**Background**

A rental firm lends handling robots to chip-packaging plants. It needs a battery-driven mobile manipulator: a self-driving base with a six-axis arm, a gripper and a magazine rack. It carries lead-frame magazines between machines. Units change sites often, are knocked by trolleys and are run by people who don't own them.

**Goals**

- Carry at least 12 magazines, each 80 mm wide, 63 mm deep, 150 mm high and 3 kg full. Each side has two 4.5 mm holes, 16 mm apart, 6 mm behind the front face.
- Arm reach 1,150 mm from the shoulder; repeatability 0.2 mm.
- Payload 10 kg at the tool flange, gripper included. The arm must also briefly hold 10 kg in the gripper.
- No tipping with that load stretched to any side and the rack empty.
- Travel at 1.2 m/s over floors uneven by 10 mm.
- Run 6 hours at a mean 400 W; recharge itself within 2.5 hours.
- Detect people on all sides while driving.

**Constraints**

- 100 units a year.
- Body and rack at most 1,000 mm long and 750 mm wide, arm not counted.
- At most 250 kg unloaded.
- Tool flange to ISO 9409-1-50-4-M6.
- Docks charge 48 V packs at up to 30 A.
- Arm joints sealed to IP54; the rest works indoors on dry floors.
- One technician exchanges the battery, of 25 kg at most, with arm and rack in place. The arm's electronics can be reached with the arm assembled.
- The maker is a sheet-metal and machine builder. It has no press line, so sheet pieces can't have dedicated press tools.

# The design

## What the arm asks of everything below it

The worst load is 10 kg on the gripper's pins with the arm level. The pins lie 0.38 m from the first wrist axis, so the lever to the shoulder is 0.612 + 0.572 + 0.383 = 1.57 m. The load alone gives 98 N × 1.57 m = 154 N·m. The arm's and gripper's own weight brings the shoulder to about 290 N·m, an estimate until the links are weighed.

Fifteen full magazines add about 450 N, which brings the robot to about 259 kg.

## Main choices

| Question | Chosen | Rejected, and why |
|---|---|---|
| Rack | Three stepped tiers of five, at 95 mm pitch | One row of 12 needs 1,140 mm of width |
| Drive-wheel contact | A rocker joins each drive wheel to a rear castor | A spring set for a third of 213 kg gives only 27% of 259 kg, and lets the frame sway under the arm |
| Scanners | Inside the body, in an open slot | Two 94 mm scanners outside opposite corners make 560 + 188 = 748 mm, the whole width limit |
| Arm gearing | Strain wave, 101:1 | A planetary gear with 3 arcmin of play moves the wrist 1.1 mm at 1,300 mm |
| Holding a magazine | Four pins in its holes | Two jaws at 75 N with friction 0.2 hold 30 N, barely one full magazine |

The arm stands at the front of the deck and the rack at the back. Each tier lies 90 mm behind the one below, so the gripper reaches every magazine's front.

## Keeping the drive wheels on the floor

The rocker's pivot lies midway between drive wheel and rear castor. With the weight over the middle, the pivots take 332/498, or two thirds, and the drive wheels half of that. Weight further back raises their share. The rockers' stops allow 3.1° each way, which lets a drive wheel follow 13 mm up or down.

Each wheel gives 24 N·m steadily, so the pair pushes with 2 × 24 / 0.075 = 640 N. Accelerating 259 kg at 1 m/s² with 2% rolling drag takes about 310 N.

## A body with a slot through it

Two scanners of 275° sit at opposite corners and look out between 172 and 205 mm above the floor. Nothing structural may stand at the body's edge there. A welded core, 584 × 380 mm, therefore carries the upper body.

The arm's load passes from a 12 mm aluminium deck through 30 mm square tubes to a 10 mm steel top plate, then through the core. The cabinet's 1.5 mm skin is welded to the posts and braces them. Steel makes the top plate about 17 kg heavier than aluminium, worth at least 17 × 9.81 × 0.193 = 32 N·m against tipping when the castors are swung inward.

## One joint in three sizes

A frameless motor drives a strain wave unit round a hollow axis. At 70% gearing efficiency the large motor gives 3.6 × 101 × 0.7 = 255 N·m.

| Joint | Load, 10 kg on pins (estimate) | Steady / peak | Brake slips at |
|---|---|---|---|
| Shoulder | 290 N·m | 250 / 330 | 323 |
| Elbow | 146 N·m | 120 / 150 | 149 |
| Wrist 1 | 46 N·m | 30 / 56 | 55.6 |

The base joint shares the shoulder's size, and wrists 2 and 3 share wrist 1's. Crossed roller bearings take the tilting moments. Each brake is a steel star caught by a spring-returned pin. Its slip torque, times the ratio, lies just below the gearing's peak, which limits the shock of a catch at speed.

Joints and tubes meet as a spigot in a sleeve with radial screws. A bending moment of 330 N·m on 16 screws at 139 mm loads the worst one with 4 × 330 / (16 × 0.139) = 594 N, which an M4 carries: on its 8.8 mm² that is 68 MPa of shear, and even stainless steel of class 50 yields only at 210 / √3 = 121 MPa. The upper tube is 106 mm outside and 99 mm inside at its bored root. There 330 N·m gives 12 MPa, so under a still load stiffness rather than strength sets its size. But the weld to its flange softens the T6 tube there, so the weld's fatigue life must be worked out before release, and the wall thickened if it falls short.

## A gripper that fits between magazines

One gear motor turns a pinion between two racks: 1.5 N·m at 10 mm radius is 75 N a jaw. The jaws close to 79 mm and open to 93 mm. Open, their 6 mm plates, with pins standing out 4 mm, pass between neighbouring magazines with 2.5 mm to spare on each side. The pins, 4 mm thick, carry the weight; the jaws' grip keeps them in.

## Materials and processes at 100 robots a year

| Pieces | Material | Process, and what it asks |
|---|---|---|
| Frame, top plate, rockers | S235 steel | Laser-cut, some bent, mostly welded; pivots are finished after welding |
| Skirts, bands, doors, cabinet shell, shroud | DC01 steel, mostly 1.5 mm | Laser and brake; large corners are rolled, so no press tools |
| Deck, jaws | 6061 aluminium | Laser-cut and drilled |
| Shelves; rack back plates | 5052 aluminium; 304 steel | Laser and brake |
| Joint housings, elbow counterpart | A356 aluminium | Sand-cast over one core that forms barrel and branch; seats machined |
| Seven joint caps | PC-ABS | Injection-moulded in three sizes; even walls and draft |
| Flanges, motor carriers, cable tubes, arm tubes | 6061 aluminium | Turned, with related seats in one chucking; arm tubes are drawn and bored at both ends |
| Motor shafts | C45 steel | Turned, seats ground |
| Magazine guides | Acetal | Sawn from bevelled strip |

Gear units, motors, bearings, wheel drives, castors, scanners, camera, controllers and battery are bought.

## Power and leads through turning joints

The battery feeds an isolator, two contactors and branch fuses. A separate 24 V branch keeps the logic alive after an emergency stop.

The arm's 48 V supply and data run through the hollow axes as loose cores that can twist. The steady limit of 16 A is shared by three pins a pole, 5.3 A each, on plugs rated up to 9 A a pin at the larger joints. Camera and gripper leads run outside in a 32 mm conduit, held by four clamps. This keeps them replaceable, but its slack serves only the work at rack and machine, not the joints' full ranges. The arm controller must therefore be given narrower joint limits, which have still to be worked out, or a joint can tear the conduit.

## Building and servicing it

1. Weld and coat the frame; fit castors, rockers and base electronics.
2. Bolt on the top plate with its bands and scanners, then the skirts.
3. Lower in the battery, mount the controllers, and set the cabinet and deck over them.
4. Build each joint's drive on the bench and couple the arm from the foot outward. Lay the bus as the arm grows: its plugs don't pass the cable tubes, so each core is threaded first and then pushed into its plug.
5. Fit gripper, conduit and rack.

For a battery exchange the plugs are reached through a hatch. After four screws, the pack lifts into the cabinet and leaves by the side door. A joint's board lies under its cap, behind three to five screws.

## Check against the brief

| Target | Verdict |
|---|---|
| 12 magazines | Met: 15 |
| Reach 1,150 mm | Met: 612 + 572 + 116 = 1,300 mm |
| Repeatability 0.2 mm | To be tested; one step of the 19-bit output encoder is 0.016 mm at full reach |
| 10 kg at the flange, gripper included | Missed for steady holding at the worst place: with 7 kg on the pins wrist 1 needs about 35 N·m against 30. With a 3 kg magazine it needs about 20. Its motor must grow to 0.6 N·m, which holds 0.6 × 101 × 0.7 = 42 N·m, if the longer stack finds room under the cap. Shoulder and elbow, with 3 kg less than in the joint table, need 290 − 29.4 × 1.57 = 244 and 146 − 29.4 × 0.955 = 118 N·m against 250 and 120, so both are to be tested |
| 10 kg briefly in the gripper | Missed for bulky loads. With the weight at the pins every joint stays within its peak, which is to be tested, but the elbow has only 4 N·m in hand; a load centred 4 / 98 = 0.04 m further out uses that up. The forearm must lose 100 mm, which takes 98 × 0.1 = 10 N·m off the elbow and its brake, now with only 3 in hand before the gearing's friction helps, and leaves 1,200 mm of reach; the way to every tier must be checked again |
| No tipping | To be tested: about 260 N·m tips and 410 N·m holds, both estimates |
| 1.2 m/s; 10 mm floor | Speed met: 1.5 m/s. The rockers allow 13 mm, but crossing 10 mm bumps on the 75 mm castors is to be tested |
| 6 h at 400 W | Met: 48 V × 59 Ah / 400 W = 7.1 h when new, and 6 h until the pack ages to 50 Ah and is due for exchange. A 22 kg pack of 52 Ah would give 6.2 h when new and soon fall short, so the pack takes the 25 kg allowed, or 52 × 25 / 22 = 59 Ah |
| Recharge in 2.5 h | To be tested: 59 Ah / 30 A = 2.0 h, plus the tapering end |
| People detected all round | Missed above the scanners' slot, as told below; at leg height to be tested |
| 1,000 × 750 mm | Met: 890 mm from the front door's key to the rack, 680 mm over the antennas |
| 250 kg | To be weighed: about 213 kg estimated |
| Tool flange | Met: four M6 on 50 mm, with a 63 mm rim, 31.5 mm recess and 6 mm pin hole |
| 48 V, 30 A dock | To be tested: the contacts are rated for 30 A, which leaves them no margin at full current. A fuse should carry only three quarters of its rating for hours, so the inlet's is not 30 A but 30 / 0.75 = 40 A, with leads of 10 mm² to suit |
| IP54 joints | To be tested: the cap screws lie inside the gasket, where plain heads would let water past, so each has an O-ring in a groove under its head |
| Battery exchange | Missed for one technician: the mass is met, 25 kg with nothing in hand, but the 270 mm lift before the pack clears the door sill is awkward. A hoist under the deck and a slide over the sill must take the weight, and the exchange is then to be tested. Their room has still to be worked out: cables cross under the deck, and the pack stands 250 × 25 / 22 = 284 mm high in a 298 mm door |
| Arm electronics in reach | Met at the joints: three to five screws free the cap over each board. To be tested at the arm controller: its sockets lie 104 mm above the sill of the front door, whose opening is 362 × 267 mm, but the conduit's loop hangs about 40 mm below that door's top, in its swing, and must be drawn clear of it |
| Knocks by trolleys | To be tested on the 1.5 mm skirts and shell. The antennas stand out 60 mm from the sides and must get guards |
| No press tools for sheet | Met: the round cups of the two side stop buttons can be spun over a plain form |

Two further hazards remain. The scanners see legs, not a hand or a table edge above 205 mm, so the space above the slot must be watched too, on all sides; with which sensors, and from where they see past arm and rack, has still to be worked out. The conduit's loop hangs about 75 mm ahead of the bumper and must be drawn in behind it, on a path that clears the front door's swing and still leaves the base joint its slack.

With stop buttons at the front and on one side only, someone at the other side would have to reach round, so there is one at the front and one on each side.

## An elbow near its limit, and sides left unguarded

The model that follows doesn't yet have the stronger wrist motor, the shorter forearm, the battery's hoist and slide, the watch above the slot, the drawn-in conduit, the joint limits that suit it or the antennas' guards. They all hold up its release, as do the fatigue sum for the upper tube's weld, the open tests above and one of the elbow's brake under 10 kg.

design.py (build123d, millimetres) builds the pieces and their assembly, and ends with product, the parts list, where each made piece names the folder of its shop programs. Part 1 of 5:

FILE: design.py
"""Mobile manipulator: a two-wheel base, a control cabinet, a magazine rack and a six-axis arm with a magazine gripper."""

import functools
import math
from collections import defaultdict
from types import SimpleNamespace as Sizes

from build123d import *


# ---------------------------------------------------------------- standard screws
PITCH = {2.5: 0.45, 3: 0.5, 4: 0.7, 5: 0.8, 6: 1, 8: 1.25, 10: 1.5, 12: 1.5, 16: 1.5, 20: 1.5}  # from M12 up, the fine threads of cable fittings
CLEAR = {2.5: 2.9, 3: 3.4, 4: 4.5, 5: 5.5, 6: 6.6, 8: 9, 10: 11}
CAP_HEAD = {2.5: 4.5, 3: 5.5, 4: 7, 5: 8.5, 6: 10, 8: 13, 10: 16}  # ISO 4762
BUTTON_HEAD = {3: 5.7, 4: 7.6, 5: 9.5, 8: 14}  # ISO 7380
SUNK_HEAD = 2.24  # ISO 10642, in diameters
LOCK_NUT = {4: (7, 3.2, 5), 8: (13, 6.8, 9.2), 10: (16, 8.4, 11.4)}  # ISO 10511: across flats, hexagon, height
GLAND = {12: (15, 16.7, 22, 6.5), 16: (19, 21.2, 25, 9)}  # across flats, dome nut, height, bore
WASHER_T = 1.6  # ISO 7089, M8
LEAD_IN = 0.5
EDGE_BREAK = 0.3  # on the cut edges of the body's panels and plates
DIAMOND_FLANK = 30  # the slant of a diamond pin's flanks

# ---------------------------------------------------------------- arm
UPPER_ARM, FOREARM = 612, 572.3
SHOULDER_HEIGHT, ELBOW_OFFSET, FLANGE_OFFSET = 127.3, 127.8, 92.2
ARM_X, ARM_Y = -310, 33
POSE = Sizes(base=-0.5, shoulder=-23.5, elbow=127.5, wrist_1=-170.5, wrist_2=-91.5, wrist_3=6.5)
RATIO, JOINT_LIMIT, ELBOW_LIMIT = 101, 360, 160
SEAM, COLLAR = 0.4, 2.5  # gap at a joint's seam; the bright collar beside it ends this far from the housing
BAND_WALL, BAND_STRETCH = 2, 1  # the bands are drawn slack, and stretch over their sleeves
SLIP, PRESS, BOND = 0.06, 0.03, 0.05  # on diameter: slip fit, press fit on a ground seat, bonded seat
SINK = 0.3  # of a radial screw's head below the sleeve


def coupling(d, wall, width, at, screw, count, length, ring, spigot=None):
    """A spigot of diameter d and wall ring inside a sleeve, held by radial screws under a rubber band; the screws stand at from the sleeve's free edge."""
    return Sizes(d=d, wall=wall, width=width, at=at, screw=screw, count=count, length=length, ring=ring, outer=d / 2 + wall, spigot=spigot or width - 0.5)


LARGE_COUPLING = coupling(139, 4, 12, 6.5, 4, 16, 10, 7)  # 330 N m put 600 N on a screw
MEDIUM_COUPLING = coupling(106, 3.5, 12, 6.5, 4, 12, 10, 7)
SMALL_COUPLING = coupling(79, 3, 9.5, 5, 3, 8, 8, 6)  # 56 N m put 350 N on a screw
TUBE_COUPLING = coupling(99, 3.5, 12, 6.5, 4, 12, 10, 7, spigot=20)
FOREARM_COUPLING = coupling(78, 3.5, 12, 6.5, 4, 12, 10, 7, spigot=20)  # the forearm's root: 150 N m put 640 N on a screw

# A housing stands on its mouth; z runs toward the cap and x along the branch, whose axis is at the height a and whose shoulder is at b.
LARGE = Sizes(name="Large", r=75, wall=4.5, a=85, b=76.5, branch=(71, 75), blend=9, takes=LARGE_COUPLING, gives=LARGE_COUPLING,
              rim=135, tilt=18, top=168, crown=11, lugs=(0, 72, 144, 216, 288))
MEDIUM = Sizes(name="Medium", r=58, wall=4, a=63, b=62, branch=(53, 55), blend=6, takes=TUBE_COUPLING, gives=MEDIUM_COUPLING,
               rim=96, tilt=23, top=129, crown=10, lugs=(45, 135, 225, 315))
SMALL = Sizes(name="Small", r=44, wall=3.8, a=58.7, b=45, branch=(41.5, 44), blend=6, takes=SMALL_COUPLING, gives=SMALL_COUPLING,
              rim=92, tilt=15, top=115, crown=8, lugs=(60, 180, 300))
COUNTERPART = Sizes(**vars(MEDIUM) | dict(name="Elbow", a=ELBOW_OFFSET - MEDIUM.a, b=66, branch=(49.5, 49), takes=FOREARM_COUPLING))
LUG_INSET, LUG_D, LUG_DEPTH, SPOT_D, SPOT_DEPTH, CAST_FILLET = 6.5, 12, 16, 8.4, 3, 3
CAP_WALL, CAP_TAPER, CAP_BEAD, CAP_GASKET, CAP_GAP, CAP_DOME = 2.5, 2.5, 3, 1.5, 1.1, 1.5
CAP_POST, CAP_DRAFT, CAP_FLOOR = 10, 0.6, 3

# The bus's keyed and latched plugs, 2 x 4 ways. pegs: behind the header's mouth, and apart; width, depth, out: the mated plug, how far it goes into the mouth and how far it stands out
MINI_FIT_PLUG = Sizes(pegs=(6.6, 12.6), width=18, depth=9, out=11)  # Molex Mini-Fit Jr. 5569-08A2
MICRO_FIT_PLUG = Sizes(pegs=(4.6, 4.7), width=13, depth=6, out=8)  # Molex Micro-Fit 3.0 43045-0800
PEG_D, POLE_PINS, CAN_PAIR_D = 3, 3, 2  # plus and minus each have so many pins, and a core to each pin

# Drives: silk-hat strain wave units of sizes 32, 25 and 17 with their crossed roller bearings, and frameless motors. phases: over the motor's bundled leads; lead_hole: for their bush
LARGE_BOARD = Sizes(name="Large", d=88, hole=20, circle=80, plugs=38, bus_plug=MINI_FIT_PLUG, bus=(26, -17), bus_turn=46, feed=21, notches=())
SMALL_BOARD = Sizes(name="Small", d=66, hole=14, circle=57, plugs=27.5, bus_plug=MICRO_FIT_PLUG, bus=(20, -12.5), bus_turn=34.5, feed=16, notches=SMALL.lugs)
BOARD_T, STANDOFF, STANDOFF_STUD, STANDOFF_AF = 1.6, 30, 5, 5.5
STANDOFF_ANGLES, SHIELD_ANGLES, SOLENOID_ANGLE, READER_ANGLE, LEAD_ANGLE = (0, 120, 240), (90, 210, 330), 160, 270, 50
BRAKE_PLUG_ANGLE, ENCODER_PLUG_ANGLE, PLUG_H, READER_OUT = 203, 303, 6, 4
TOOL_PLUG_AT, TOOL_PLUG_H, TOOL_LEAD_D = (-6.5, 25), 4.7, 3  # on top of the small board; only the last joint's is used
SOLENOID_D, SOLENOID_H, SOLENOID_STUD, BRAKE_PIN_D, BRAKE_STROKE, STAR_T, STAR_SPOKES = 12, 11, 7, 4, 3, 4, 4
SLIP_RING_T, SLIP_RING_SQUEEZE = 0.5, 0.09  # the corrugated ring that the brake star slips on when the pin catches it at speed
LARGE_CLIP, SMALL_CLIP = Sizes(d=22, t=1.2, groove=21, width=2.8, lug=4.2, edge=1.5), Sizes(d=15, t=1, groove=14.3, width=2.2, lug=3.6, edge=1.1)  # DIN 471
RING_T, RING_WIDTH, BARREL_WALL, STATOR_RIM = 5, 4.5, 7, 2
PILOT_H, PILOT_PLAY, CARRIER_SPIGOT, CARRIER_PLAY = 2.5, 0.03, 1.5, 0.02  # the output flange's rim round the circular spline; the motor carrier's spigot in the flexspline's brim
CLOCK_PIN, CLOCK_PIN_OUT, CARRIER_PIN_L = 3, 4, 16  # the dowels that clock the output flange and the drive; how far the drive's stands out, and its length
FLANGE_DIAMOND = Sizes(d=CLOCK_PIN, head=5, land=0.8, shank=4, seat=5)  # the output flange's is a diamond pin, since the pilot already centres it
CARRIER_PIN_PLAY = 0.2  # in brim, bearing and housing: the carrier's dowel only lines up the bolt holes, and the bolts carry the torque
GLIDE_DEPTH, GLIDE_W, GLIDE_SQUEEZE, LIP_SQUEEZE = 3.75, 3.2, 0.45, 0.3  # the joint's seal lies in a groove to ISO 7425-1
OUTPUT_RING_T, OUTPUT_RING_WIDTH, RING_SHOULDER, RING_SCREW = 4, 7, 0.5, (2.5, 6)


def drive(j, **sizes):
    """Adds the drive's sizes to a housing's, and works out the heights of the stack from the mouth."""
    vars(j).update(sizes)
    j.pilot_top = j.plate + PILOT_H
    j.pocket = j.plate - 1 - j.lip_seal[2]  # the floor under the shaft seal
    j.glide_z = (j.pilot_top - GLIDE_W) / 2 + 0.2
    j.spline_top = j.plate + j.spline_w
    j.bearing_top = j.spline_top + j.bearing_w
    j.brim_top = j.bearing_top + j.brim
    j.seat = j.brim_top + j.web  # the housing's shoulder
    j.stack_z = j.seat + 2 + j.windings
    j.barrel_top = j.stack_z + j.stack + j.windings + 1
    j.shield_top = j.barrel_top + j.shield
    j.barrel = j.motor / 2 + BARREL_WALL
    j.front_bearing = j.seat - j.ball[2] - 1
    j.rear_bearing = j.barrel_top - 1
    j.journal = j.ball[0] / 2
    j.nose = j.journal - 1
    j.ring_z = j.shield_top + 1
    j.star_z = j.shield_top + SOLENOID_H + 2.5
    j.clip_z = j.star_z + STAR_T + 0.1
    j.tube_top = j.shield_top + STANDOFF - 5
    j.board_z = j.shield_top + STANDOFF


drive(LARGE, size=32, bore=142, circle=132, race=116, spline=110, inner_circle=100, pitch=81.3, bolt=5, bolts=12, outer_bolt=40, inner_bolt=30,
      plate=6, spline_w=14, bearing_w=20, brim=3, web=5, ledge=(61, 16), motor=100, gap_d=70, rotor=50, stack=28, windings=6, shield=8,
      ball=(25, 37, 7), ball_name="6805", hollow=13, tube=(12, 9), tail_bush=(12, 14, 10), lip_seal=(22, 28, 4), pin_r=30, board=LARGE_BOARD, clip=LARGE_CLIP, core=1.8, phases=6.1, lead_hole=8, drop=66,
      # rated: the motor's torque through the gearing at 70%; slip: through the ratio just under the reducer's peak, and with the gearing's friction 1.4 times the greatest load at rest or more
      torque=3.6, slip=3.2, rated=250, peak=330, speed=120, grams=Sizes(outer=780, inner=640, spline=450, flex=260, wave=330, stator=760, rotor=330))
drive(MEDIUM, size=25, bore=110, circle=102, race=90, spline=85, inner_circle=77, pitch=63.5, bolt=4, bolts=12, outer_bolt=30, inner_bolt=25,
      plate=5, spline_w=10, bearing_w=16, brim=3, web=4, ledge=(46.5, 12), motor=76, gap_d=54, rotor=38, stack=20, windings=5, shield=8,
      ball=(25, 37, 7), ball_name="6805", hollow=13, tube=(12, 9), tail_bush=(12, 14, 10), lip_seal=(22, 28, 4), pin_r=30, board=LARGE_BOARD, clip=LARGE_CLIP, core=1.8, phases=6.1, lead_hole=8, drop=51.5,
      torque=1.7, slip=1.48, rated=120, peak=150, speed=180, grams=Sizes(outer=370, inner=300, spline=190, flex=130, wave=150, stator=320, rotor=150))
drive(SMALL, size=17, bore=80, circle=74, race=65, spline=60, inner_circle=54, pitch=43.2, bolt=3, bolts=8, outer_bolt=25, inner_bolt=20,
      plate=4, spline_w=6.5, bearing_w=12, brim=3, web=3, ledge=(33, 12), motor=50, gap_d=36, rotor=26, stack=14, windings=4, shield=6,
      ball=(17, 26, 5), ball_name="6803", hollow=11, tube=(10, 7), tail_bush=(10, 12, 10), lip_seal=(14, 20, 3), pin_r=21, board=SMALL_BOARD, clip=SMALL_CLIP, core=1.5, phases=2.5, lead_hole=5, drop=38.5,
      torque=0.45, slip=0.55, rated=30, peak=56, speed=180, grams=Sizes(outer=170, inner=160, spline=65, flex=50, wave=55, stator=110, rotor=45))

FOOT_D, FOOT_T, FOOT_CIRCLE, FOOT_BOLT, FOOT_PIN = 190, 12, 170, 8, 8
FOOT_PIN_L, FOOT_PIN_OUT = 20, 10
FOOT_DIAMOND = Sizes(d=FOOT_PIN, head=FOOT_PIN_OUT, land=1.6, shank=6, seat=9)  # DIN 6321, form C: a round dowel places the foot, and this diamond pin clocks it
FOOT_H = SHOULDER_HEIGHT - LARGE.a  # from the deck to the base joint's seam
TUBE_FLANGE_T, TUBE_FLANGE_SPIGOT, TUBE_SEAT = 5, 15, 22
TOOL_D, TOOL_CIRCLE, TOOL_RECESS, TOOL_PIN, TOOL_BOLT, TOOL_NOSE = 63, 50, 31.5, 6, 6, 6.5  # ISO 9409-1-50-4-M6
TOOL_FACE = SMALL.a - FLANGE_OFFSET
TOOL_SOCKET_Z, TOOL_SOCKET_ANGLE = -19, -75
CONDUIT_D = 32
CLAMP_W, CLAMP_T, CLAMP_EAR, CLAMP_BOSS, CLAMP_NUT, CLAMP_SPLIT = 12, 4, 12, 6, 10, 2  # boss and nut: the ears of the two halves, from the split
EYE_D, SADDLE_HALF, SADDLE_T, SADDLE_SCREW, SADDLE_THREAD = CONDUIT_D + 2, 31, 6, 26, 12
UPPER_CLAMPS, FOREARM_CLAMPS = (238, 468), (190, 464)  # from the joint before
UPPER_CLAMP_TURN, FOREARM_CLAMP_TURN = (130, 130), (100, 60)  # of the conduit round the tube

# ---------------------------------------------------------------- base; its large pieces have their origin on the floor under its middle
HALF_L, HALF_W, CORNER, SKIN, JOINT_GAP = 405, 280, 55, 1.5, 0.6
SKIRT_Z, BAND_Z, TOP_PLATE_Z, CABINET_Z, DECK_Z = (35, 172), (205, 297.5), (298, 308), (308, 682), (682, 694)
MAIN_PLATE_Z, MAIN_OPENING = (164, 172), (504, 300)
DRAIN_D, DRAINS = 8, [(x, side * y) for x, y in ((-355, 20), (-171, 236), (142, 236), (196, 236)) for side in (-1, 1)]  # in the floor of the scanners' slot
FRAME_T, CORE_T, CORE_X, CORE_Y, CORE_FLANGE, CORE_END_TOP = 5, 6, 292, 190, 38, 282
HAND_HOLE, HAND_HOLE_AT = (200, 60), (-30, 238)  # behind the hatch, for the battery's plugs and the fuses
SERVICE_OPENING = [(-245, -148, 10), (-68, -148, 10), (-68, -8, 10), (-20, -8, 10), (-20, 148, 10), (-245, 148, 10)]  # in the cabinet's floor, over the base's electrics
CORE_SCREW_X, CORE_SCREW_Y = (-260, -90, 30, 275), 167
TUB_X, TUB_FLOOR = (60, 250), 36
SKIRT_SEAM, SKIRT_SCREW_X, SKIRT_SCREW_Z, END_SCREW_Y, END_SCREW_Z = 252, 216, (65, 145), 121, 84
HANGER_W, HANGER_T, HANGER_LOW = 30, 6, 50
CORNER_LIGHT = [(0, 160), (49, 160), (39, 136), (17, 136), (13, 142), (0, 142)]  # along the flat from the corner's end, and height
LIGHT_T, LIGHT_LAP, LED_W, LED_T = 2, 4, 12, 3
BUMPER_Z, BUMPER_DEPTH, BUMPER_END, CLIP_W = (34, 54), 15, 254, 16
BAND_SEAM_X, BAND_SEAM_Y, BAND_SCREW_IN, BAND_SCREW_Z = 240, 112, 7, (220, 279)
HATCH_X, HATCH_GAP, HATCH_SCREW_X, HATCH_SCREW_Z = (-181, 121), 2, 104, (234, 266)
LATCH_W, LATCH_H, LATCH_DEPTH, LATCH_Z, LATCH_STROKE = 70, 46, 13, 248, 10
LATCH_PLAY = 0.5  # between a bolt or tongue and what it lies behind
BRACKET_W, BRACKET_T, BRACKET_LEG, BRACKET_LOW, BRACKET_FREE_X = 60, 4, 28, 208, (-200, 300)
PANEL_Y, PANEL_Z, PANEL_SIZE, PANEL_T, PANEL_SCREW = 115, 249, (191, 76, 30), 3, 87
PANEL_TAB_AT, PANEL_TAB = 10, (12, 8)
PANEL_STOP, PANEL_BUTTONS, PANEL_BUZZER = -46, [(u, v) for u in (-6, 23) for v in (14, -14)], 54
ISOLATOR_Y, ISOLATOR_SIZE, ISOLATOR_DEPTH = -28, (61, 59), 24
SCANNER_AT, SCANNER_D, SCANNER_LOW = (-345, -222), 94, 175
WHEEL_D, WHEEL_W, WHEEL_HUB, WHEEL_IN = 150, 50, 126, 16
AXLE_Z = WHEEL_D / 2
CASTOR_AT, SEAT_SIZE, CASTOR_PAD = (332, 215), (104, 86), (84, 90, 8)  # four swivel castors as sold: the front ones on seats under the frame, the rear ones on pads on the rockers
ROCKER_Y, ROCKER_T, PIVOT, PIVOT_D, BOSS_D, BOSS_Y = 194, 8, (CASTOR_AT[0] / 2, 110), 12, 30, (193.5, 238.5)
NOSE_OUT, NOSE_Z = 130, 157  # the two corners that stop a rocker on the main plate, from its pivot
PIVOT_LENGTH, PIVOT_PLAY, LUG_W = 60, 0.2, 48  # the pivot screw lies in the tub and in an outer lug
GEARBOX_D, GEARBOX_FLANGE, GEARBOX_CIRCLE, GEARBOX_OUT, WHEEL_CIRCLE = 64, 86, 76, 14, 31.5
CASTOR_D = 75  # wheel diameter
CASTOR_W = 36  # tread width
CASTOR_H = 100  # total height, floor to plate top
CASTOR_PL = 80  # plate length
CASTOR_PW = 86  # plate width
CASTOR_PT = 4  # plate thickness
CASTOR_HX = 60  # bolt holes apart, along the plate's length
CASTOR_HY = 68  # bolt holes apart, along its width
CASTOR_HOLE = 9  # bolt hole
CASTOR_OFF = 22  # axle behind the swivel axis
CASTOR_HUB = 42  # hub length, between the fork's legs
CASTOR_AXLE = 8  # axle bolt
CASTOR_T = 4  # fork sheet thickness
CASTOR_RACE = 58  # diameter of the swivel bearing
CASTOR_RH = 9  # height of the swivel bearing
BATTERY_X, BATTERY_W, BATTERY_H, BATTERY_EAR, BATTERY_SOCKET_Y = (62, 247), 250, 284, 22, 40
GRIP_Y, GRIP_SIZE, GRIP_BAR = 75, (120, 76, 36), (16, 6)  # two sunk handles in the battery's top, with 30 for the fingers under each bar

# ---------------------------------------------------------------- cabinet
SIDE_DOOR = Sizes(at=(22, 461), w=546, h=298, hand=1, lock_z=-36, hinges=(-72, 71))  # the opening; hand: the side of the hinges
FRONT_DOOR = Sizes(at=(0, 496), w=362, h=267, hand=-1, lock_z=7, hinges=(-73, 71))
DOOR_GAP, DOOR_DEPTH, LOCK_IN, LOCK_SIZE, SPINDLE_UP, KEY_DOWN, TONGUE_L, TONGUE_T = 2, 14, 52, (32, 140, 6), 52, 54, 58, 4
HINGE_W, HINGE_T, HINGE_HOLES = 40, 3, (13, 12)
VENT_RINGS, VENT_STEP, VENT_HOLE = (12, 24, 34, 44), 20.3, 4.5
SIDE_LIGHT_AT, FRONT_LIGHT_Z, LIGHT_SIZE = (-119, 642), 337.5, (278, 244, 21)  # foot, head, height
STOP_AT, STOP_CUP_D, STOP_CUP_DEPTH, STOP_CUP_R, STOP_CUP_HOLE = (-316, 638), 64, 32, 4, 22.4
CABINET_BUTTONS, ANTENNA_AT, ANTENNA_H = [(-145, 651), (-184, 651)], (112, 645), 60
TUBE, TUBE_WALL, TUBE_CORNER, POST_Y, RAIL_Y, FOOT_PLATE_T = 30, 3, 4, 213, (ARM_Y - 97, ARM_Y + 97), 6
RAIL_BUSH_D, DECK_SCREW_X = 14, (-262, -130, 170)  # the first pair stands beside the arm's foot
FAN_AT, FAN_SIZE, FAN_T, FAN_HOLES, FAN_SLOT, FAN_PITCH = (22, 520), 120, 25, 105, 4, 7  # on the far side, behind slots that keep fingers out (ISO 13857)
CONDUIT_AT, CONDUIT_TURN = (-262, -105), 172
SENSOR_GLAND_X, SENSOR_GLAND_Y, LOOM_X, LOOM_Y = 280, (0, -30, 30), (2, 30), range(-8, 131, 23)
RAIL_AT, RAIL_LENGTH, RAIL_LIFT = (90, 205), 380, 4  # 35 mm mounting rail, EN 60715

# ---------------------------------------------------------------- rack
TIER_RISE, TIER_STEP, POCKET = 145, 90, 95
PLINTH_X, FIRST_BACK, FIRST_SHELF, RACK_HALF = 92, 222, 744, 275
MAGAZINE_W, MAGAZINE_DEEP = 80, 63  # what a pocket takes and the jaws grip; it is 150 high
BACK_T, SHELF_T, SHELF_FLANGE, SHELF_SCREW, BACK_FOOT, BACK_FOOT_SCREW = 3, 3, 24, 15, 30, 19
STRIP_SIZE, STRIP_LOW, STRIP_SCREWS, STRIP_BEVEL = (14, 118, 9), 20, 39, (2.5, 6)  # the bevels lead a magazine in
SLOT_W, SLOT_H, RACK_PIN = 32, 108, (8, 18)
PIN_FOOT, PIN_FOOT_H, PIN_CONE, POCKET_PLAY = 20, 3, 4, 0.5  # a magazine's front corners slide down the cones of two pins, whose feet then centre it and bar its way out
RACK_PIN_AT = round(MAGAZINE_DEEP + POCKET_PLAY + math.sqrt((PIN_FOOT / 2) ** 2 - ((POCKET - MAGAZINE_W) / 2) ** 2))  # from the back plate
PLINTH_BAR, PLINTH_SCREW_Y, PAD_SIZE, PAD_Y = 15, (-215, 0, 215), (24, 60, 7), (-228, 0, 228)
PAD_CAP = (20, 42, 4)
SHROUD_Z, SHROUD_X, CHEEK_X, WALL_HALF, WALL_T, WALL_LIP = (613, 1236), 450, 446, 150, 2, 36
CHEEK_Y, CHEEK_R, LOWER_R, CHEEK_FRONT, CHEEK_KNEE, CHEEK_TOP_X, LOWER_FRONT, CHEEK_SCREW = 315, 100, 60, 78, 856, 310, 146, (325, 643)
STEP = [(CHEEK_FRONT, 692), (149, 692), (365, 1010), (SHROUD_X, 1010)]

# ---------------------------------------------------------------- gripper; origin at the tool flange's face, z toward the wrist
BOX_X, BOX_Y, BOX_H, HEAD_T, SPINE_T = 47, 50, 185, 10, 10
BOX_SCREWS, LENS_Z, LENS_D, WINDOW_Z, WINDOW_SIZE, INLET_Z = [(32, -5), (-22, -5), (43.5, -155)], -35, 42, -140, (64, 38), -42
HOOD_Z, HOOD_END, JAW_PLATE_Z, END_PLATE_T = (-109.5, -35), 190, (-110, -102), 8
HOOD_SCREWS = [(88, -43), (184, -43), (170, -106)]
GUIDE_Y, GUIDE_LENGTH_X, CARRIAGE_X, JAW_STROKE, JAW_T, SLIDER_T = 113, 95, 24, 3.5, 6, 6  # stroke to each side of the middle
CARRIAGE_L, CARRIAGE_HOLE_X, CARRIAGE_HOLE_Y = 39.9, 16, 15  # the long carriage of a size 9 miniature rail; it runs between the two legs of its jaw
JAW_X = MAGAZINE_W / 2 - 0.5 + JAW_STROKE  # a jaw clamps the magazine 0.5 before its stop; open, it passes between two magazines with 2.5 to each side
MODULE, PINION_TEETH, PINION_Y, RACK_X, RACK_BACK, RACK_T, RACK_SCREWS = 1, 20, 145, (-43, 12.5), 9, 8, (26, 38)
STOP_PIN_AT, STOP_PIN, JAW_PIN = (22, 92), (6, 24), (4, 10)
JAW_SHAPE = [(83, -187), (101, -187), (101, -165, 3), (186, -165, 3), (186, -112, 3), (170, -112, 3), (170, -138, 3), (101, -138, 3), (101, -112, 3), (83, -112, 3)]
JAW_PINS = [(180, -143), (180, -159)]  # in holes 6 behind a magazine's front face, so that the finger stays 20 short of the magazine on the tier above
FINGER_AT, FINGER_SIZE, FINGER_TIP = (-34, -55), (18, 16, 55), 5
CAMERA_RECESS, CAMERA_PLUG_AT, CAMERA_PLUG = ((8, 28), (-28, 12), (-120, -28)), (20, -8), (16, 52)  # the camera's M12 socket looks up in a recess


# ================================================================ modelling helpers
LOW = (Align.CENTER, Align.CENTER, Align.MIN)
HIGH = (Align.CENTER, Align.CENTER, Align.MAX)
FLIP = Rot(180, 0, 0)
HOLES, PROFILES, BLANKS = [], [], []  # the drilled holes, the turned profiles and the square-edged blank of the piece last built, for its programs


def sin(angle):
    return math.sin(math.radians(angle))


def cos(angle):
    return math.cos(math.radians(angle))


def tan(angle):
    return math.tan(math.radians(angle))


def facing(at, way):
    """A place whose z points the given way: out of a hole, toward a screw's head."""
    return Plane(origin=at, z_dir=way).location


def polar(radius, z, angles):
    return [Pos(radius * cos(a), radius * sin(a), z) for a in angles]


def spread(count, start=0):
    return [start + k * 360 / count for k in range(count)]


def shifted(places, by):
    return [place * Pos(0, 0, by) for place in places]


def block(x, y, z, mode=Mode.ADD):
    """A box between two x, two y and two z."""
    with Locations((sum(x) / 2, sum(y) / 2, sum(z) / 2)):
        Box(abs(x[1] - x[0]), abs(y[1] - y[0]), abs(z[1] - z[0]), mode=mode)


def rod(d, z0, z1, at=Location(), mode=Mode.ADD):
    with Locations(at * Pos(0, 0, min(z0, z1))):
        Cylinder(d / 2, abs(z1 - z0), align=LOW, mode=mode)


def outline(points, plane=Plane.XY):
    """A sketch through corners (u, v), or (u, v, radius) where they are rounded."""
    with BuildSketch(plane) as sketch:
        with BuildLine():
            Polyline(*[p[:2] for p in points], close=True)
        make_face()
        for u, v, radius in (p for p in points if len(p) > 2):
            fillet(sketch.vertices().sort_by_distance((u, v, 0))[0], radius)
    return sketch.sketch


def prism(points, plane, start, end, mode=Mode.ADD):
    """An outline on a plane, extruded between two distances along the plane's normal."""
    extrude(outline(points, plane.offset(start)), amount=end - start, dir=plane.z_dir, mode=mode)


def oblong(length, width, at, depth, mode=Mode.SUBTRACT):
    """A round-ended slot along the place's x, cut to a depth below it."""
    with BuildSketch(Plane(at)) as sketch:
        SlotOverall(length, width)
    extrude(sketch.sketch, amount=-depth, mode=mode)


def broken(profile, size=LEAD_IN):
    """An anticlockwise profile of (r, z) with a chamfer on each square outside corner; a third number gives a corner its own size."""
    points = []
    for before, here, after in zip(profile[-1:] + profile, profile, profile[1:] + profile[:1]):
        a, b = Vector(*here[:2]) - Vector(*before[:2]), Vector(*after[:2]) - Vector(*here[:2])
        c = min(here[2] if len(here) > 2 else size, 0.4 * a.length, 0.4 * b.length)
        if c and here[0] and a.cross(b).Z > 0 and abs(a.dot(b)) < 1e-6:
            points += [tuple(Vector(*here[:2]) + step)[:2] for step in (-a.normalized() * c, b.normalized() * c)]
        else:
            points.append(here[:2])
    return points


def turned(profile, size=LEAD_IN, mode=Mode.ADD):
    PROFILES.append(broken(profile, size))
    revolve(outline(PROFILES[-1], Plane.XZ), axis=Axis.Z, mode=mode)


def cut_holes(places, d, depth):
    """Holes that come with the blank: cut by the laser, printed, or in a bought part."""
    with Locations(*shifted(places, 0.01)):
        Cylinder(d / 2, depth + 0.02, align=HIGH, mode=Mode.SUBTRACT)


def bore_out(places, steps):
    with BuildPart(mode=Mode.PRIVATE) as tool:
        revolve(outline([(0, steps[0][1]), *steps, *([(0, steps[-1][1])] if steps[-1][0] else [])], Plane.XZ), axis=Axis.Z)
    with Locations(*places):
        add(tool.part, mode=Mode.SUBTRACT)


def drilled(places, d, depth, ream=False, blind=False, over=1):
    HOLES.extend(Sizes(place=p, d=d, depth=depth, tap=0, sink=0, ream=ream, blind=blind, flat=False) for p in places)
    bore_out(places, [(d / 2, over), *([(d / 2, -depth), (0, -depth - 0.3 * d)] if blind else [(d / 2, -depth - over)])])


def spot_faced(places, d, depth):
    HOLES.extend(Sizes(place=p, d=d, depth=depth, tap=0, sink=0, ream=False, blind=True, flat=True) for p in places)
    bore_out(places, [(d / 2, 1), (d / 2, -depth)])


def tapped(places, m, depth, blind=False, over=1):
    """Threads are plain at their major diameter; a blind one is drilled two pitches deeper."""
    HOLES.extend(Sizes(place=p, d=m - PITCH[m], depth=depth, tap=m, sink=0, ream=False, blind=blind, flat=False) for p in places)
    core, floor = (m - PITCH[m]) / 2, -depth - 2 * PITCH[m]
    bore_out(places, [(m / 2, over), *([(m / 2, -depth), (core, -depth), (core, floor), (0, floor - 0.6 * core)] if blind else [(m / 2, -depth - over)])])


def countersunk(places, m, depth, sink=0.0, over=0.6):
    """The places lie on the face; the head of an ISO 10642 screw comes to lie sink below it."""
    head, shank = SUNK_HEAD * m / 2 + sink, CLEAR[m] / 2
    HOLES.extend(Sizes(place=p, d=CLEAR[m], depth=depth, tap=0, sink=2 * head, ream=False, blind=False, flat=False) for p in places)
    bore_out(places, [(head + 0.5, over), (head + 0.5, 0.5), (shank, shank - head), (shank, -depth - 1)])


def strip(path, t, plane, radius=None):
    """The section of a bent sheet that lies on the left of a path; radius is inside, and a third number gives a corner its own."""
    points, sides = [Vector(*p[:2]) for p in path], []
    ways = [(b - a).normalized() for a, b in zip(points, points[1:])]
    lefts = [Vector(-w.Y, w.X) for w in ways]
    for off in (0, t):
        edges, last = [], points[0] + lefts[0] * off
        for k in range(1, len(points) - 1):
            inner = path[k][2] if len(path[k]) > 2 else radius or t
            turn = math.atan2(ways[k - 1].cross(ways[k]).Z, ways[k - 1].dot(ways[k]))
            r = inner + t if turn > 0 else -inner
            centre = points[k] - ways[k - 1] * (r * math.tan(turn / 2)) + lefts[k - 1] * r
            arc = [centre - left * (r - off) for left in (lefts[k - 1], (lefts[k - 1] + lefts[k]).normalized(), lefts[k])]
            edges += [Edge.make_line(last, arc[0]), Edge.make_three_point_arc(*arc)]
            last = arc[2]
        sides.append([*edges, Edge.make_line(last, points[-1] + lefts[-1] * off)])
    ends = [Edge.make_line(p, p + left * t) for p, left in ((points[0], lefts[0]), (points[-1], lefts[-1]))]
    return plane * Face(Wire(sides[0] + sides[1] + ends))


def folded(path, t, plane, start, end, radius=None, mode=Mode.ADD):
    extrude(strip(path, t, plane.offset(start), radius), amount=end - start, dir=plane.z_dir, mode=mode)


def break_edges(sheet, t=SKIN, which=lambda edge: not edge.is_closed):
    """Breaks the square edges of outline and cut-outs on both faces of a sheet. It is too large to tumble, so its flat blank is brushed; the brushed round is drawn as a chamfer"""
    BLANKS.append(sheet.part)
    normals = defaultdict(list)
    for face in sheet.faces():
        for edge in face.edges():
            normals[edge].append(face.normal_at(edge @ 0.5))
    across = lambda edge: edge.geom_type == GeomType.LINE and edge.length < 1.1 * t
    chamfer([edge for edge, (a, *others) in normals.items() if any(abs(a.dot(b)) < 0.1 for b in others) and which(edge) and not across(edge)], EDGE_BREAK)


SIDE = Plane(origin=(0, 0, 0), x_dir=(1, 0, 0), z_dir=(0, -1, 0))  # u = x, v = z, normal -y
END = Plane(origin=(0, 0, 0), x_dir=(0, 1, 0), z_dir=(1, 0, 0))  # u = y, v = z, normal +x


# ================================================================ standard parts
def key_socket(m, top, across):
    with BuildSketch(Plane.XY.offset(top)) as hexagon:
        RegularPolygon(across / 2, 6, major_radius=False)
    extrude(hexagon.sketch, amount=-0.4 * m, mode=Mode.SUBTRACT)


def make_screw(standard, m, length):
    r, tip = m / 2, [(0, -length), (m / 2 - 0.1 * m, -length), (m / 2, -length + 0.1 * m)]
    with BuildPart() as screw:
        if standard == "ISO4762":
            turned([*tip, (r, 0), (CAP_HEAD[m] / 2, 0, 0), (CAP_HEAD[m] / 2, m), (0, m)], 0.1 * m)
            key_socket(m, m, {2.5: 2, 3: 2.5, 4: 3, 5: 4, 6: 5, 8: 6, 10: 8}[m])
        elif standard == "ISO7380":
            head = BUTTON_HEAD[m] / 2
            turned([*tip, (r, 0), (head, 0), (head, 0.08 * m), (0.8 * head, 0.35 * m), (0.42 * m, 0.55 * m), (0, 0.55 * m)], 0)
            key_socket(m, 0.55 * m, {3: 2, 4: 2.5, 5: 3, 6: 4, 8: 5}[m])
        else:
            turned([*tip, (r, r - SUNK_HEAD * r), (SUNK_HEAD * r, 0), (0, 0)], 0)
            key_socket(m, 0, {3: 2, 4: 2.5, 5: 3, 6: 4, 8: 5}[m])
    return screw.part


def hexagon(across, z0, z1, at=Location()):
    with BuildSketch(Plane(at).offset(z0)) as sketch:
        RegularPolygon(across / 2, 6, major_radius=False)
    extrude(sketch.sketch, amount=z1 - z0)


def make_lock_nut(m):
    across, flats, height = LOCK_NUT[m]
    with BuildPart() as nut:
        hexagon(across, 0, flats)
        rod(0.9 * across, flats, height)
        Hole(m / 2)
    return nut.part


def make_gland(m):
    across, dome, height, bore = GLAND[m]
    with BuildPart() as gland:
        turned([(0, -8), (m / 2, -8), (m / 2, 5.5), (dome / 2, 5.5), (dome / 2, height - 5), (m / 2, height), (0, height)], 0)
        hexagon(across, 0, 3.5)
        rod(bore, -9, height + 1, mode=Mode.SUBTRACT)
    return gland.part


GROMMET_LIP, GROMMET_RIM = 1.8, 2


def make_grommet(hole, bore, panel):
    r, rim = hole / 2, hole / 2 + GROMMET_RIM
    with BuildPart() as part:
        turned([(bore / 2, -panel - GROMMET_LIP), (rim, -panel - GROMMET_LIP), (rim, -panel), (r, -panel), (r, 0), (rim, 0), (rim, GROMMET_LIP), (bore / 2, GROMMET_LIP)])
    return part.part


def make_circlip(c):
    inner = c.groove / 2
    with BuildPart() as clip:
        with BuildSketch():
            with Locations((0, 0.2 * c.width)):
                Circle(inner + 0.8 * c.width)
            Rectangle(2.8 * c.lug, inner + c.lug, align=(Align.CENTER, Align.MAX))
            Circle(inner + c.lug, mode=Mode.INTERSECT)
            Circle(inner, mode=Mode.SUBTRACT)
            Rectangle(0.9 * c.lug, c.d, align=(Align.CENTER, Align.MAX), mode=Mode.SUBTRACT)
            with Locations(*[(side * 0.92 * c.lug, -inner - 0.3 * c.lug) for side in (-1, 1)]):
                Circle(0.23 * c.lug, mode=Mode.SUBTRACT)
        extrude(amount=c.t)
    return clip.part


def make_dowel(d, length):
    with BuildPart() as dowel:
        turned([(0, 0), (d / 2, 0), (d / 2, length), (0, length)], 0.1 * d)
    return dowel.part


def make_diamond_pin(p):
    """A locating pin whose head bears only on two lands, toward +y and -y: it clocks a part, and leaves room along x for the holes' distance to scatter. The head stands on z = 0."""
    r, shank, edge = p.d / 2, p.shank / 2, 0.1 * p.d
    tip = math.sqrt(r ** 2 - (p.land / 2) ** 2) + p.land / 2 / tan(DIAMOND_FLANK)
    with BuildPart() as pin:
        turned([(0, -p.seat), (shank, -p.seat), (shank, 0, 0), (r, 0, 0), (r, p.head), (0, p.head)], edge)
        with BuildSketch():
            Circle(p.d)
            Polygon((tip * tan(DIAMOND_FLANK), 0), (0, tip), (-tip * tan(DIAMOND_FLANK), 0), (0, -tip), align=None, mode=Mode.SUBTRACT)
        extrude(amount=p.head, mode=Mode.SUBTRACT)
    return pin.part


def make_ring(inner, outer, z0, z1, edge=0.0):
    with BuildPart() as ring:
        turned([(inner / 2, z0), (outer / 2, z0), (outer / 2, z1), (inner / 2, z1)], edge)
    return ring.part


def make_ball_ring(j, outer):
    bore, outside, width = j.ball
    split = bore + 0.32 * (outside - bore)
    return make_ring(split + 0.2, outside, 0, width, 0.3) if outer else make_ring(bore, split, 0, width, 0.3)


def make_set_screw(m, length):
    with BuildPart() as part:
        turned([(0, -length), (m / 2, -length), (m / 2, 0), (0, 0)], 0.12 * m)
        key_socket(m, 0, {2.5: 1.3, 4: 2}[m])
    return part.part


def make_wrapped_bush(bore, outside, length):
    return make_ring(bore, outside, 0, length, 0.2)


def make_lip_seal(bore, outside, width):
    """Its open side faces the grease, at +z."""
    r, back = bore / 2, 0.25 * width
    with BuildPart() as part:
        turned([(r + 0.7, 0), (outside / 2, 0), (outside / 2, width), (outside / 2 - 0.9, width), (outside / 2 - 0.9, back), (r + 1.3, back), (r + 0.6, width - 0.5), (r - LIP_SQUEEZE, width - 1)], 0.2)
    return part.part


# ================================================================ arm: housings, caps and tubes
def branch_frame(j, x):
    """On a housing's branch axis, with z pointing out of the branch."""
    return Pos(x, 0, j.a) * Rot(0, 90, 0)


def rim_plane(j, lift=0.0):
    return Plane(origin=(0, 0, j.rim + lift), x_dir=(cos(j.tilt), 0, sin(j.tilt)), z_dir=(-sin(j.tilt), 0, cos(j.tilt)))


def lug_places(j):
    """The floors of the spot faces that the cap's posts stand in."""
    r = j.r - LUG_INSET
    return [Pos(r * cos(a), r * sin(a), j.rim + r * cos(a) * tan(j.tilt) - SPOT_DEPTH) for a in j.lugs]


def radial_places(c, frame, radius):
    """Round a coupling whose shoulder lies at the frame, with the spigot toward its z."""
    return [frame * Rot(0, 0, a) * Pos(radius, 0, c.at) * Rot(0, 90, 0) for a in spread(c.count, 180 / c.count)]


def sleeve_frame(c):
    """The shoulder of what is coupled to a joint's output, in that joint's coordinates."""
    return Pos(0, 0, -COLLAR - c.width)


def spigot_on(c, frame):
    with BuildPart(mode=Mode.PRIVATE) as spigot:
        turned([(0, -1), (c.d / 2 - SLIP / 2, -1, 0), (c.d / 2 - SLIP / 2, c.spigot), (0, c.spigot)])
    add(frame * spigot.part)


def tee(j):
    """Barrel and branch with the blend between them, both overlong."""
    root, end = j.branch
    reach = j.b + 3 * j.blend
    with BuildPart() as body:
        rod(2 * j.r, -j.r, j.top + j.r, Rot(0, 0, 180))
        with Locations(branch_frame(j, 0) * Rot(0, 0, 180)):
            Cone(root, root + (end - root) * reach / j.b, reach, align=LOW)
        fillet([e for e in body.edges() if e.geom_type not in (GeomType.CIRCLE, GeomType.LINE)], j.blend)
    return body.part


def housing_room(j, stock=0.0, past=1.0):
    """What the core leaves free: barrel, branch and the drive's seat, less the ledge and the lugs."""
    c, inner = j.takes, j.r - j.wall
    throat = c.d / 2 - c.ring
    with BuildPart() as room:
        rod(2 * throat, 0, j.b + c.spigot + past, branch_frame(j, 0))
        if j is COUNTERPART:
            neck, shoulder = j.gives.d / 2 - j.gives.ring, COLLAR + j.gives.width
            profile = [(neck, -past), (neck, shoulder + 2, CAST_FILLET), (inner, shoulder + 14, CAST_FILLET)]
        else:
            ledge, ledge_top = j.ledge[0], j.seat + j.ledge[1]
            rod(2 * j.r, -past, ledge_top, mode=Mode.SUBTRACT)
            corner = (j.bore / 2 - stock, j.seat - stock, *[stock] * bool(stock))
            profile = [(j.bore / 2 - stock, -past), corner, (ledge, j.seat - stock), (ledge, ledge_top), (inner, ledge_top + 3, CAST_FILLET)]
        revolve(outline([(0, -past), *profile, (inner, j.top + past), (0, j.top + past)], Plane.XZ), axis=Axis.Z)
        for place in lug_places(j):
            rod(LUG_D, -LUG_DEPTH, j.top, place, Mode.SUBTRACT)
            with Locations(place * Rot(0, 0, math.degrees(math.atan2(place.position.Y, place.position.X))) * Pos(LUG_INSET / 2, 0, -LUG_DEPTH)):
                Box(LUG_INSET, LUG_D, j.top, align=LOW, mode=Mode.SUBTRACT)
    return room.part


def outer_bolts(j, z):
    return [p * FLIP for p in polar(j.circle / 2, z, spread(j.bolts, 180 / j.bolts))]


def inner_bolts(j, z):
    return [p * FLIP for p in polar(j.inner_circle / 2, z, spread(j.bolts))]


def carrier_pin(j, z):
    """On the outer bolts' circle, opposite the branch."""
    return Pos(-j.circle / 2, 0, z)


def flange_pin(j, z):
    """Between two of the inner bolts."""
    return polar(j.inner_circle / 2, z, [180 / j.bolts])[0]


def counterpart_frame():
    """The shoulder of the elbow counterpart's own spigot, which points to the elbow joint."""
    return Pos(0, 0, COLLAR + MEDIUM_COUPLING.width) * FLIP


def housing(j):
    c, shoulder = j.takes, branch_frame(j, j.b)
    with BuildPart() as part:
        add(tee(j))
        block((-2 * j.r, j.b), (-2 * j.r, 2 * j.r), (COLLAR + j.gives.width if j is COUNTERPART else 0, 2 * j.top), Mode.INTERSECT)
        split(bisect_by=rim_plane(j), keep=Keep.BOTTOM)
        if j is COUNTERPART:
            chamfer(part.faces().filter_by(Plane.YZ).edges(), LEAD_IN)  # its branch's shoulder stands proud of the forearm's band
            spigot_on(j.gives, counterpart_frame())
        spigot_on(c, shoulder)
        add(housing_room(j), mode=Mode.SUBTRACT)
        if j is COUNTERPART:
            tapped(radial_places(j.gives, counterpart_frame(), j.gives.d / 2), j.gives.screw, j.gives.ring)
        else:
            with Locations((0, 0, 0)):
                Cone(j.bore / 2 + LEAD_IN, j.bore / 2, LEAD_IN, align=LOW, mode=Mode.SUBTRACT)
            tapped(outer_bolts(j, j.seat), j.bolt, j.outer_bolt - (j.seat - j.spline_top) + 1, blind=True, over=0.01)
            drilled([carrier_pin(j, j.seat) * FLIP], CLOCK_PIN + CARRIER_PIN_PLAY, CLOCK_PIN_OUT + 1, blind=True, over=0.01)
        tapped(radial_places(c, shoulder, c.d / 2), c.screw, c.ring, over=0.5)
        spot_faced(shifted(lug_places(j), 2 * SPOT_DEPTH), SPOT_D, 2 * SPOT_DEPTH)
        tapped(lug_places(j), 3, LUG_DEPTH, over=0.01)
    return part.part


def cap_dome(j, inset=0.0):
    low, r = j.rim - j.r, j.r - inset
    with BuildPart() as dome:
        revolve(outline([(0, low), (r, low), (r, j.rim - j.r * tan(j.tilt)), (r - CAP_TAPER, j.top - CAP_DOME - inset, j.crown - inset),
                         (j.r / 2, j.top - inset, 4 * j.r), (0, j.top - inset)], Plane.XZ), axis=Axis.Z)
    return dome.part


def cap_outside(j):
    """The dome, and the bead that lies on the slanted rim."""
    with BuildPart() as part:
        rod(2 * j.r + 1.2, j.rim - j.r, j.top + j.r)
        split(bisect_by=rim_plane(j, CAP_GAP + CAP_BEAD), keep=Keep.BOTTOM)
        add(cap_dome(j))
        split(bisect_by=rim_plane(j, CAP_GAP), keep=Keep.TOP)
    return part.part


def tapered(j, d, start, end):
    """At each lug, widening upward by the mould's draft."""
    cone = Cone(d / 2, d / 2 + (end - start) * tan(CAP_DRAFT), end - start, align=LOW)
    return [place * Pos(0, 0, start) * cone for place in lug_places(j)]


def cap_wells(j):
    return tapered(j, CAP_HEAD[3] + 0.5, CAP_FLOOR, j.r)


def cap(j):
    posts, noses, wells = tapered(j, CAP_POST, 0, j.r), tapered(j, SPOT_D - 0.4, 0, 2 * SPOT_DEPTH), cap_wells(j)
    with BuildPart() as part:
        add(cap_outside(j))
        with BuildPart(mode=Mode.SUBTRACT):
            add(cap_dome(j, CAP_WALL))
            add(posts, mode=Mode.SUBTRACT)
        add(noses)
        add(wells, mode=Mode.SUBTRACT)
        cut_holes(shifted(lug_places(j), CAP_FLOOR), CLEAR[3], CAP_FLOOR)
    return part.part


def gasket_frame(j):
    return rim_plane(j).location


def cap_gasket(j):
    """Flat, in its own plane: the barrel's wall as the slanted rim cuts it."""
    inner = j.r - j.wall
    with BuildPart() as part:
        with BuildSketch():
            Ellipse((j.r + 0.2) / cos(j.tilt), j.r + 0.2)
            Ellipse((inner + 0.4) / cos(j.tilt), inner + 0.4, mode=Mode.SUBTRACT)
            with Locations(*[(p.position.X / cos(j.tilt), p.position.Y) for p in lug_places(j)]):
                Circle(SPOT_D / 2 + 0.6, mode=Mode.SUBTRACT)
        extrude(amount=CAP_GASKET)
    return part.part


def band(c):
    return make_ring(2 * c.outer - BAND_STRETCH, 2 * (c.outer + BAND_WALL) - BAND_STRETCH, 0, c.width - 0.2)


def sleeve_holes(c, frame):
    countersunk(radial_places(c, frame, c.outer), c.screw, c.wall, SINK, over=2)


UPPER_TUBE_START = LARGE.b + COLLAR + LARGE_COUPLING.width + TUBE_FLANGE_T
UPPER_TUBE_LENGTH = UPPER_ARM - UPPER_TUBE_START - MEDIUM.b
FOREARM_TUBE_LENGTH = FOREARM - COUNTERPART.b - SMALL.b


UPPER_TUBE_BORE, FOREARM_TUBE_BORE = TUBE_COUPLING.d - 1, FOREARM_COUPLING.d - 1  # as drawn

def link_tube(root, tip, bore, length, sleeves):
    """Drawn tube, bored true at both ends."""
    with BuildPart() as part:
        turned([(root.d / 2, 0), (root.outer, 0), (root.outer, length), (tip.d / 2, length), (tip.d / 2, length - TUBE_SEAT), (bore / 2, length - TUBE_SEAT - 1), (bore / 2, TUBE_SEAT + 1), (root.d / 2, TUBE_SEAT)], 0.4)
        for c, frame in sleeves:
            sleeve_holes(c, frame)
    return part.part


def make_upper_tube():
    return link_tube(TUBE_COUPLING, TUBE_COUPLING, UPPER_TUBE_BORE, UPPER_TUBE_LENGTH, [(TUBE_COUPLING, Pos(0, 0, UPPER_TUBE_LENGTH) * FLIP)])


def make_forearm_tube():
    return link_tube(FOREARM_COUPLING, SMALL_COUPLING, FOREARM_TUBE_BORE, FOREARM_TUBE_LENGTH, [(FOREARM_COUPLING, Location()), (SMALL_COUPLING, Pos(0, 0, FOREARM_TUBE_LENGTH) * FLIP)])


def tube_flange_profile(stock=0.0):
    """stock: what is left in the sleeve's bore and on its end until the tube is welded on."""
    c, t = LARGE_COUPLING, TUBE_COUPLING
    face, pilot, sleeve = c.width + COLLAR + TUBE_FLANGE_T, t.d / 2 - SLIP, c.d / 2 - stock
    return [(sleeve, -stock), (c.outer, -stock), (c.outer, c.width), (LARGE.r - 1, c.width), (LARGE.r - 1, face - 2 - LEAD_IN), (LARGE.r - 1 - LEAD_IN, face - 2), (t.outer + 8, face), (pilot, face),
            (pilot, face + TUBE_FLANGE_SPIGOT), (pilot - 4, face + TUBE_FLANGE_SPIGOT), (pilot - 4, c.width), (sleeve, c.width)]


def make_tube_flange():
    """The upper tube's root: a sleeve for the shoulder's branch, and a spigot that centres the tube for welding.
    The sleeve is bored after welding, and the screw holes of both ends are then drilled in one jig, which sets the elbow parallel to the shoulder."""
    with BuildPart() as part:
        turned(tube_flange_profile())
        sleeve_holes(LARGE_COUPLING, Location())
    return part.part


FOOT_BOLTS = polar(FOOT_CIRCLE / 2, FOOT_T, spread(4, 45))
FOOT_PINS = polar(FOOT_CIRCLE / 2, FOOT_T, (90, 270))
FOOT_SHOULDER = FOOT_H - COLLAR - LARGE_COUPLING.width


def make_foot():
    c = LARGE_COUPLING
    spigot, throat, top = c.d / 2 - SLIP / 2, c.d / 2 - c.ring, FOOT_SHOULDER + c.spigot
    with BuildPart() as part:
        turned([(throat, 0), (FOOT_D / 2, 0), (FOOT_D / 2, FOOT_T, 1.5), (LARGE.r + 2, FOOT_T), (LARGE.r, FOOT_T + 2), (LARGE.r, FOOT_SHOULDER), (spigot, FOOT_SHOULDER), (spigot, top), (throat, top)])
        drilled(FOOT_BOLTS, CLEAR[FOOT_BOLT], FOOT_T)
        drilled(FOOT_PINS, FOOT_PIN + 0.03, FOOT_T, ream=True)
        tapped(radial_places(c, Pos(0, 0, FOOT_SHOULDER), c.d / 2), c.screw, c.ring, over=0.5)
    return part.part


TOOL_BOLTS = [p * FLIP for p in polar(TOOL_CIRCLE / 2, TOOL_FACE, spread(4, 45))]
TOOL_DOWEL = Pos(TOOL_CIRCLE / 2, 0, TOOL_FACE) * FLIP
TOOL_SOCKET = Rot(0, 0, TOOL_SOCKET_ANGLE) * Pos(SMALL.r, 0, TOOL_SOCKET_Z) * Rot(0, 90, 0)
TOOL_WEB = 10


def make_tool_flange():
    c = SMALL_COUPLING
    shoulder, spigot, throat = -COLLAR - c.width, c.d / 2 - SLIP / 2, c.d / 2 - c.ring
    with BuildPart() as part:
        turned([(TOOL_RECESS / 2, TOOL_FACE), (TOOL_D / 2, TOOL_FACE), (TOOL_D / 2, TOOL_FACE + TOOL_NOSE), (SMALL.r, TOOL_FACE + TOOL_NOSE, 1), (SMALL.r, shoulder), (spigot, shoulder),
                (spigot, shoulder + c.spigot), (throat, shoulder + c.spigot), (throat, TOOL_FACE + TOOL_WEB), (0, TOOL_FACE + TOOL_WEB), (0, TOOL_FACE + TOOL_NOSE), (TOOL_RECESS / 2, TOOL_FACE + TOOL_NOSE)])
        tapped(TOOL_BOLTS, TOOL_BOLT, TOOL_WEB)
        drilled([TOOL_DOWEL], TOOL_PIN, TOOL_WEB, ream=True)
        tapped([TOOL_SOCKET], 8, SMALL.r - throat)
        tapped(radial_places(c, sleeve_frame(c), c.d / 2), c.screw, c.ring, over=0.5)
    return part.part


def make_tool_socket():
    """M8 eight-pin panel socket."""
    with BuildPart() as part:
        rod(8, -9, 0)
        hexagon(11, 0, 3)
        rod(8, 3, 9)
        rod(5.5, 5, 9, mode=Mode.SUBTRACT)
    return part.part


def clamp_screws(r, y):
    return [facing((side * (r + CLAMP_T + CLAMP_EAR / 2), y, 0), (0, 1, 0)) for side in (-1, 1)]


def saddle_screws(y):
    return [facing((side * SADDLE_SCREW, y, 0), (0, 1, 0)) for side in (-1, 1)]


def conduit_eye(r):
    return r + CLAMP_T + 1 + EYE_D / 2


def half_band(inner, ear, low, high):
    """The sketch of a half ring on the side of +y, with an ear between the heights low and high at each end."""
    with BuildSketch() as sketch:
        Circle(inner + CLAMP_T)
        with Locations((0, (low + high) / 2)):
            RectangleRounded(2 * ear, high - low, 2)
        Circle(inner, mode=Mode.SUBTRACT)
        with Locations((0, low)):
            Rectangle(2 * ear, 2 * ear, align=(Align.CENTER, Align.MAX), mode=Mode.SUBTRACT)
    return sketch.sketch


def conduit_clamp(r, cradle):
    """One half of the band round a tube of radius r: that with the conduit's cradle takes the screws' heads, the other is tapped."""
    with BuildPart() as part:
        with BuildSketch(Plane.XY.offset(-CLAMP_W / 2)) as sketch:
            add(half_band(r, r + CLAMP_T + CLAMP_EAR, CLAMP_SPLIT / 2, CLAMP_BOSS if cradle else CLAMP_NUT))
            if cradle:
                with Locations((0, conduit_eye(r))):
                    RectangleRounded(2 * SADDLE_HALF, conduit_eye(r) - r / 2, 2, align=(Align.CENTER, Align.MAX))
                    Circle(EYE_D / 2, mode=Mode.SUBTRACT)
                Circle(r, mode=Mode.SUBTRACT)
        extrude(sketch.sketch, amount=CLAMP_W)
        if cradle:
            drilled(clamp_screws(r, CLAMP_BOSS), CLEAR[4], CLAMP_BOSS - CLAMP_SPLIT / 2, over=0.01)
            tapped(saddle_screws(conduit_eye(r)), 4, SADDLE_THREAD, blind=True)
        else:
            tapped(clamp_screws(r, CLAMP_NUT), 4, CLAMP_NUT - CLAMP_SPLIT / 2, over=0.01)
    return part.part


def make_conduit_saddle():
    with BuildPart() as part:
        extrude(half_band(EYE_D / 2, SADDLE_HALF, 0, SADDLE_T), amount=CLAMP_W / 2, both=True)
        drilled(saddle_screws(SADDLE_T), CLEAR[4], SADDLE_T, over=0.01)
    return part.part


# ================================================================ arm: the drive inside each joint
def output_flange(j):
    """Its rim is piloted on the circular spline and a diamond pin clocks it; the pocket in its middle takes the motor shaft's seal."""
    c, land, groove, pilot, seal = j.gives, j.bore / 2 - 0.15, j.bore / 2 - GLIDE_DEPTH, (j.spline + PILOT_PLAY) / 2, j.lip_seal[1] / 2
    end, low, high = -COLLAR - c.width, j.glide_z, j.glide_z + GLIDE_W
    with BuildPart() as part:
        turned([(c.d / 2, end), (c.outer, end), (c.outer, -COLLAR), (j.r - 0.3, -COLLAR), (j.r - 0.3, -SEAM), (land, -SEAM), (land, low, 0), (groove, low), (groove, high), (land, high, 0),
                (land, j.pilot_top, 0.3), (pilot, j.pilot_top), (pilot, j.plate), (j.pitch / 2 + 1, j.plate), (j.pitch / 2 + 1, j.plate - 1), (seal, j.plate - 1), (seal, j.pocket),
                (j.tube[0] / 2, j.pocket), (j.tube[0] / 2, -COLLAR), (c.d / 2, -COLLAR)], 0.4)
        drilled(inner_bolts(j, -COLLAR), CLEAR[j.bolt], COLLAR + j.plate, over=0.01)
        drilled([flange_pin(j, -COLLAR) * FLIP], FLANGE_DIAMOND.shank - 0.02, COLLAR + j.plate, ream=True, over=0.01)
        sleeve_holes(c, sleeve_frame(c))
    return part.part


def joint_seal(j):
    """A PTFE ring that glides in the housing's bore, and the O-ring under it that presses it out; drawn as one ring"""
    return make_ring(j.bore - 2 * (GLIDE_DEPTH + GLIDE_SQUEEZE), j.bore, j.glide_z + 0.2, j.glide_z + GLIDE_W - 0.2, 0.6)


def cable_tube(j):
    """Turns with the output and keeps the cable off the motor shaft. Its far end runs in a bush in that shaft, and has a shoulder for the output encoder's ring."""
    outer, inner, shoulder = j.tube[0] / 2 - BOND / 2, j.tube[1] / 2, j.tube_top - OUTPUT_RING_T
    neck = outer - RING_SHOULDER
    with BuildPart() as part:
        turned([(inner, -COLLAR - 1.5), (outer + 4, -COLLAR - 1.5), (outer + 4, -COLLAR), (outer, -COLLAR), (outer, shoulder, 0.1), (neck, shoulder), (neck, j.tube_top), (inner, j.tube_top)], 0.3)
    return part.part


def ring_screw(j, out):
    """On the output encoder's ring, so far out from its bore."""
    return facing((RING_SHOULDER - j.tube[0] / 2 - out, 0, OUTPUT_RING_T / 2), (-1, 0, 0))


def ring_wall(j):
    return j.board.hole / 2 + OUTPUT_RING_WIDTH - j.tube[0] / 2 + RING_SHOULDER


def output_encoder_ring(j):
    """A set screw holds it, so that it comes off and the joint can be opened; the screw's soft tip spares the thin tube."""
    with BuildPart() as part:
        add(make_ring(j.tube[0] - 2 * RING_SHOULDER, j.board.hole + 2 * OUTPUT_RING_WIDTH, 0, OUTPUT_RING_T))
        cut_holes([ring_screw(j, ring_wall(j))], RING_SCREW[0], ring_wall(j) + 1)
    return part.part


def shield_screws(j, z):
    return polar(j.barrel - BARREL_WALL / 2, z, SHIELD_ANGLES)


def motor_carrier(j):
    """Holds the stator and the front bearing. Its spigot centres it in the flexspline's brim, and its flange, clear of the housing's bore, is clamped with that brim."""
    seat, hub, stator = j.ball[1] / 2 + 0.012, j.ball[1] / 2 + 3.5, j.motor / 2 + BOND / 2
    lip, spigot, face, rim = j.front_bearing - 1.5, j.race / 2 + 1 - CARRIER_PLAY / 2, j.brim_top - CARRIER_SPIGOT, j.bore / 2 - 0.2
    with BuildPart() as part:
        turned([(seat - 2, lip), (hub, lip), (hub, face), (spigot, face, 0.3), (spigot, j.brim_top), (rim, j.brim_top), (rim, j.seat), (j.barrel, j.seat), (j.barrel, j.barrel_top), (stator, j.barrel_top),
                (stator, j.stack_z, 0), (stator - STATOR_RIM, j.stack_z), (stator - STATOR_RIM, j.seat), (seat, j.seat), (seat, j.front_bearing), (seat - 2, j.front_bearing)])
        drilled(outer_bolts(j, j.brim_top), CLEAR[j.bolt], j.web, over=0.01)
        drilled([carrier_pin(j, j.brim_top) * FLIP], CLOCK_PIN - 0.02, j.web, ream=True, over=0.01)
        tapped(shield_screws(j, j.barrel_top), 3, 8, blind=True)
    return part.part


def shaft_seats(j):
    """The radii that the bearings (k5), the wave generator and the brake's slip ring are pressed onto, and that the shaft seal runs on."""
    return j.journal + 0.005, j.nose + PRESS / 2, j.clip.d / 2 + PRESS / 2, j.lip_seal[0] / 2


def shaft_end(j):
    return j.clip_z + j.clip.t + 0.1 + j.clip.edge


def motor_shaft(j):
    front, rear, drum = j.front_bearing + j.ball[2], j.rear_bearing, j.rotor / 2 - BOND / 2
    (journal, nose, tail, land), collar, groove, end = shaft_seats(j), j.journal + 1.3, j.clip.groove / 2, shaft_end(j)
    start, slot_top, bush, bush_z = j.pocket + 0.5, end - j.clip.edge, j.tail_bush[1] / 2, end - j.tail_bush[2]
    with BuildPart() as part:
        turned([(j.hollow / 2, start), (land, start), (land, j.plate), (nose, j.plate), (nose, j.spline_top), (journal, j.spline_top), (journal, front), (collar, front), (collar, j.stack_z - 2),
                (drum + 1.5, j.stack_z - 2), (drum + 1.5, j.stack_z), (drum, j.stack_z), (drum, j.stack_z + j.stack), (collar, j.stack_z + j.stack), (collar, rear), (journal, rear),
                (journal, j.star_z), (tail, j.star_z), (tail, j.clip_z, 0), (groove, j.clip_z), (groove, slot_top), (tail, slot_top, 0), (tail, end), (bush, end), (bush, bush_z), (j.hollow / 2, bush_z, 0)], 0.3)
    return part.part
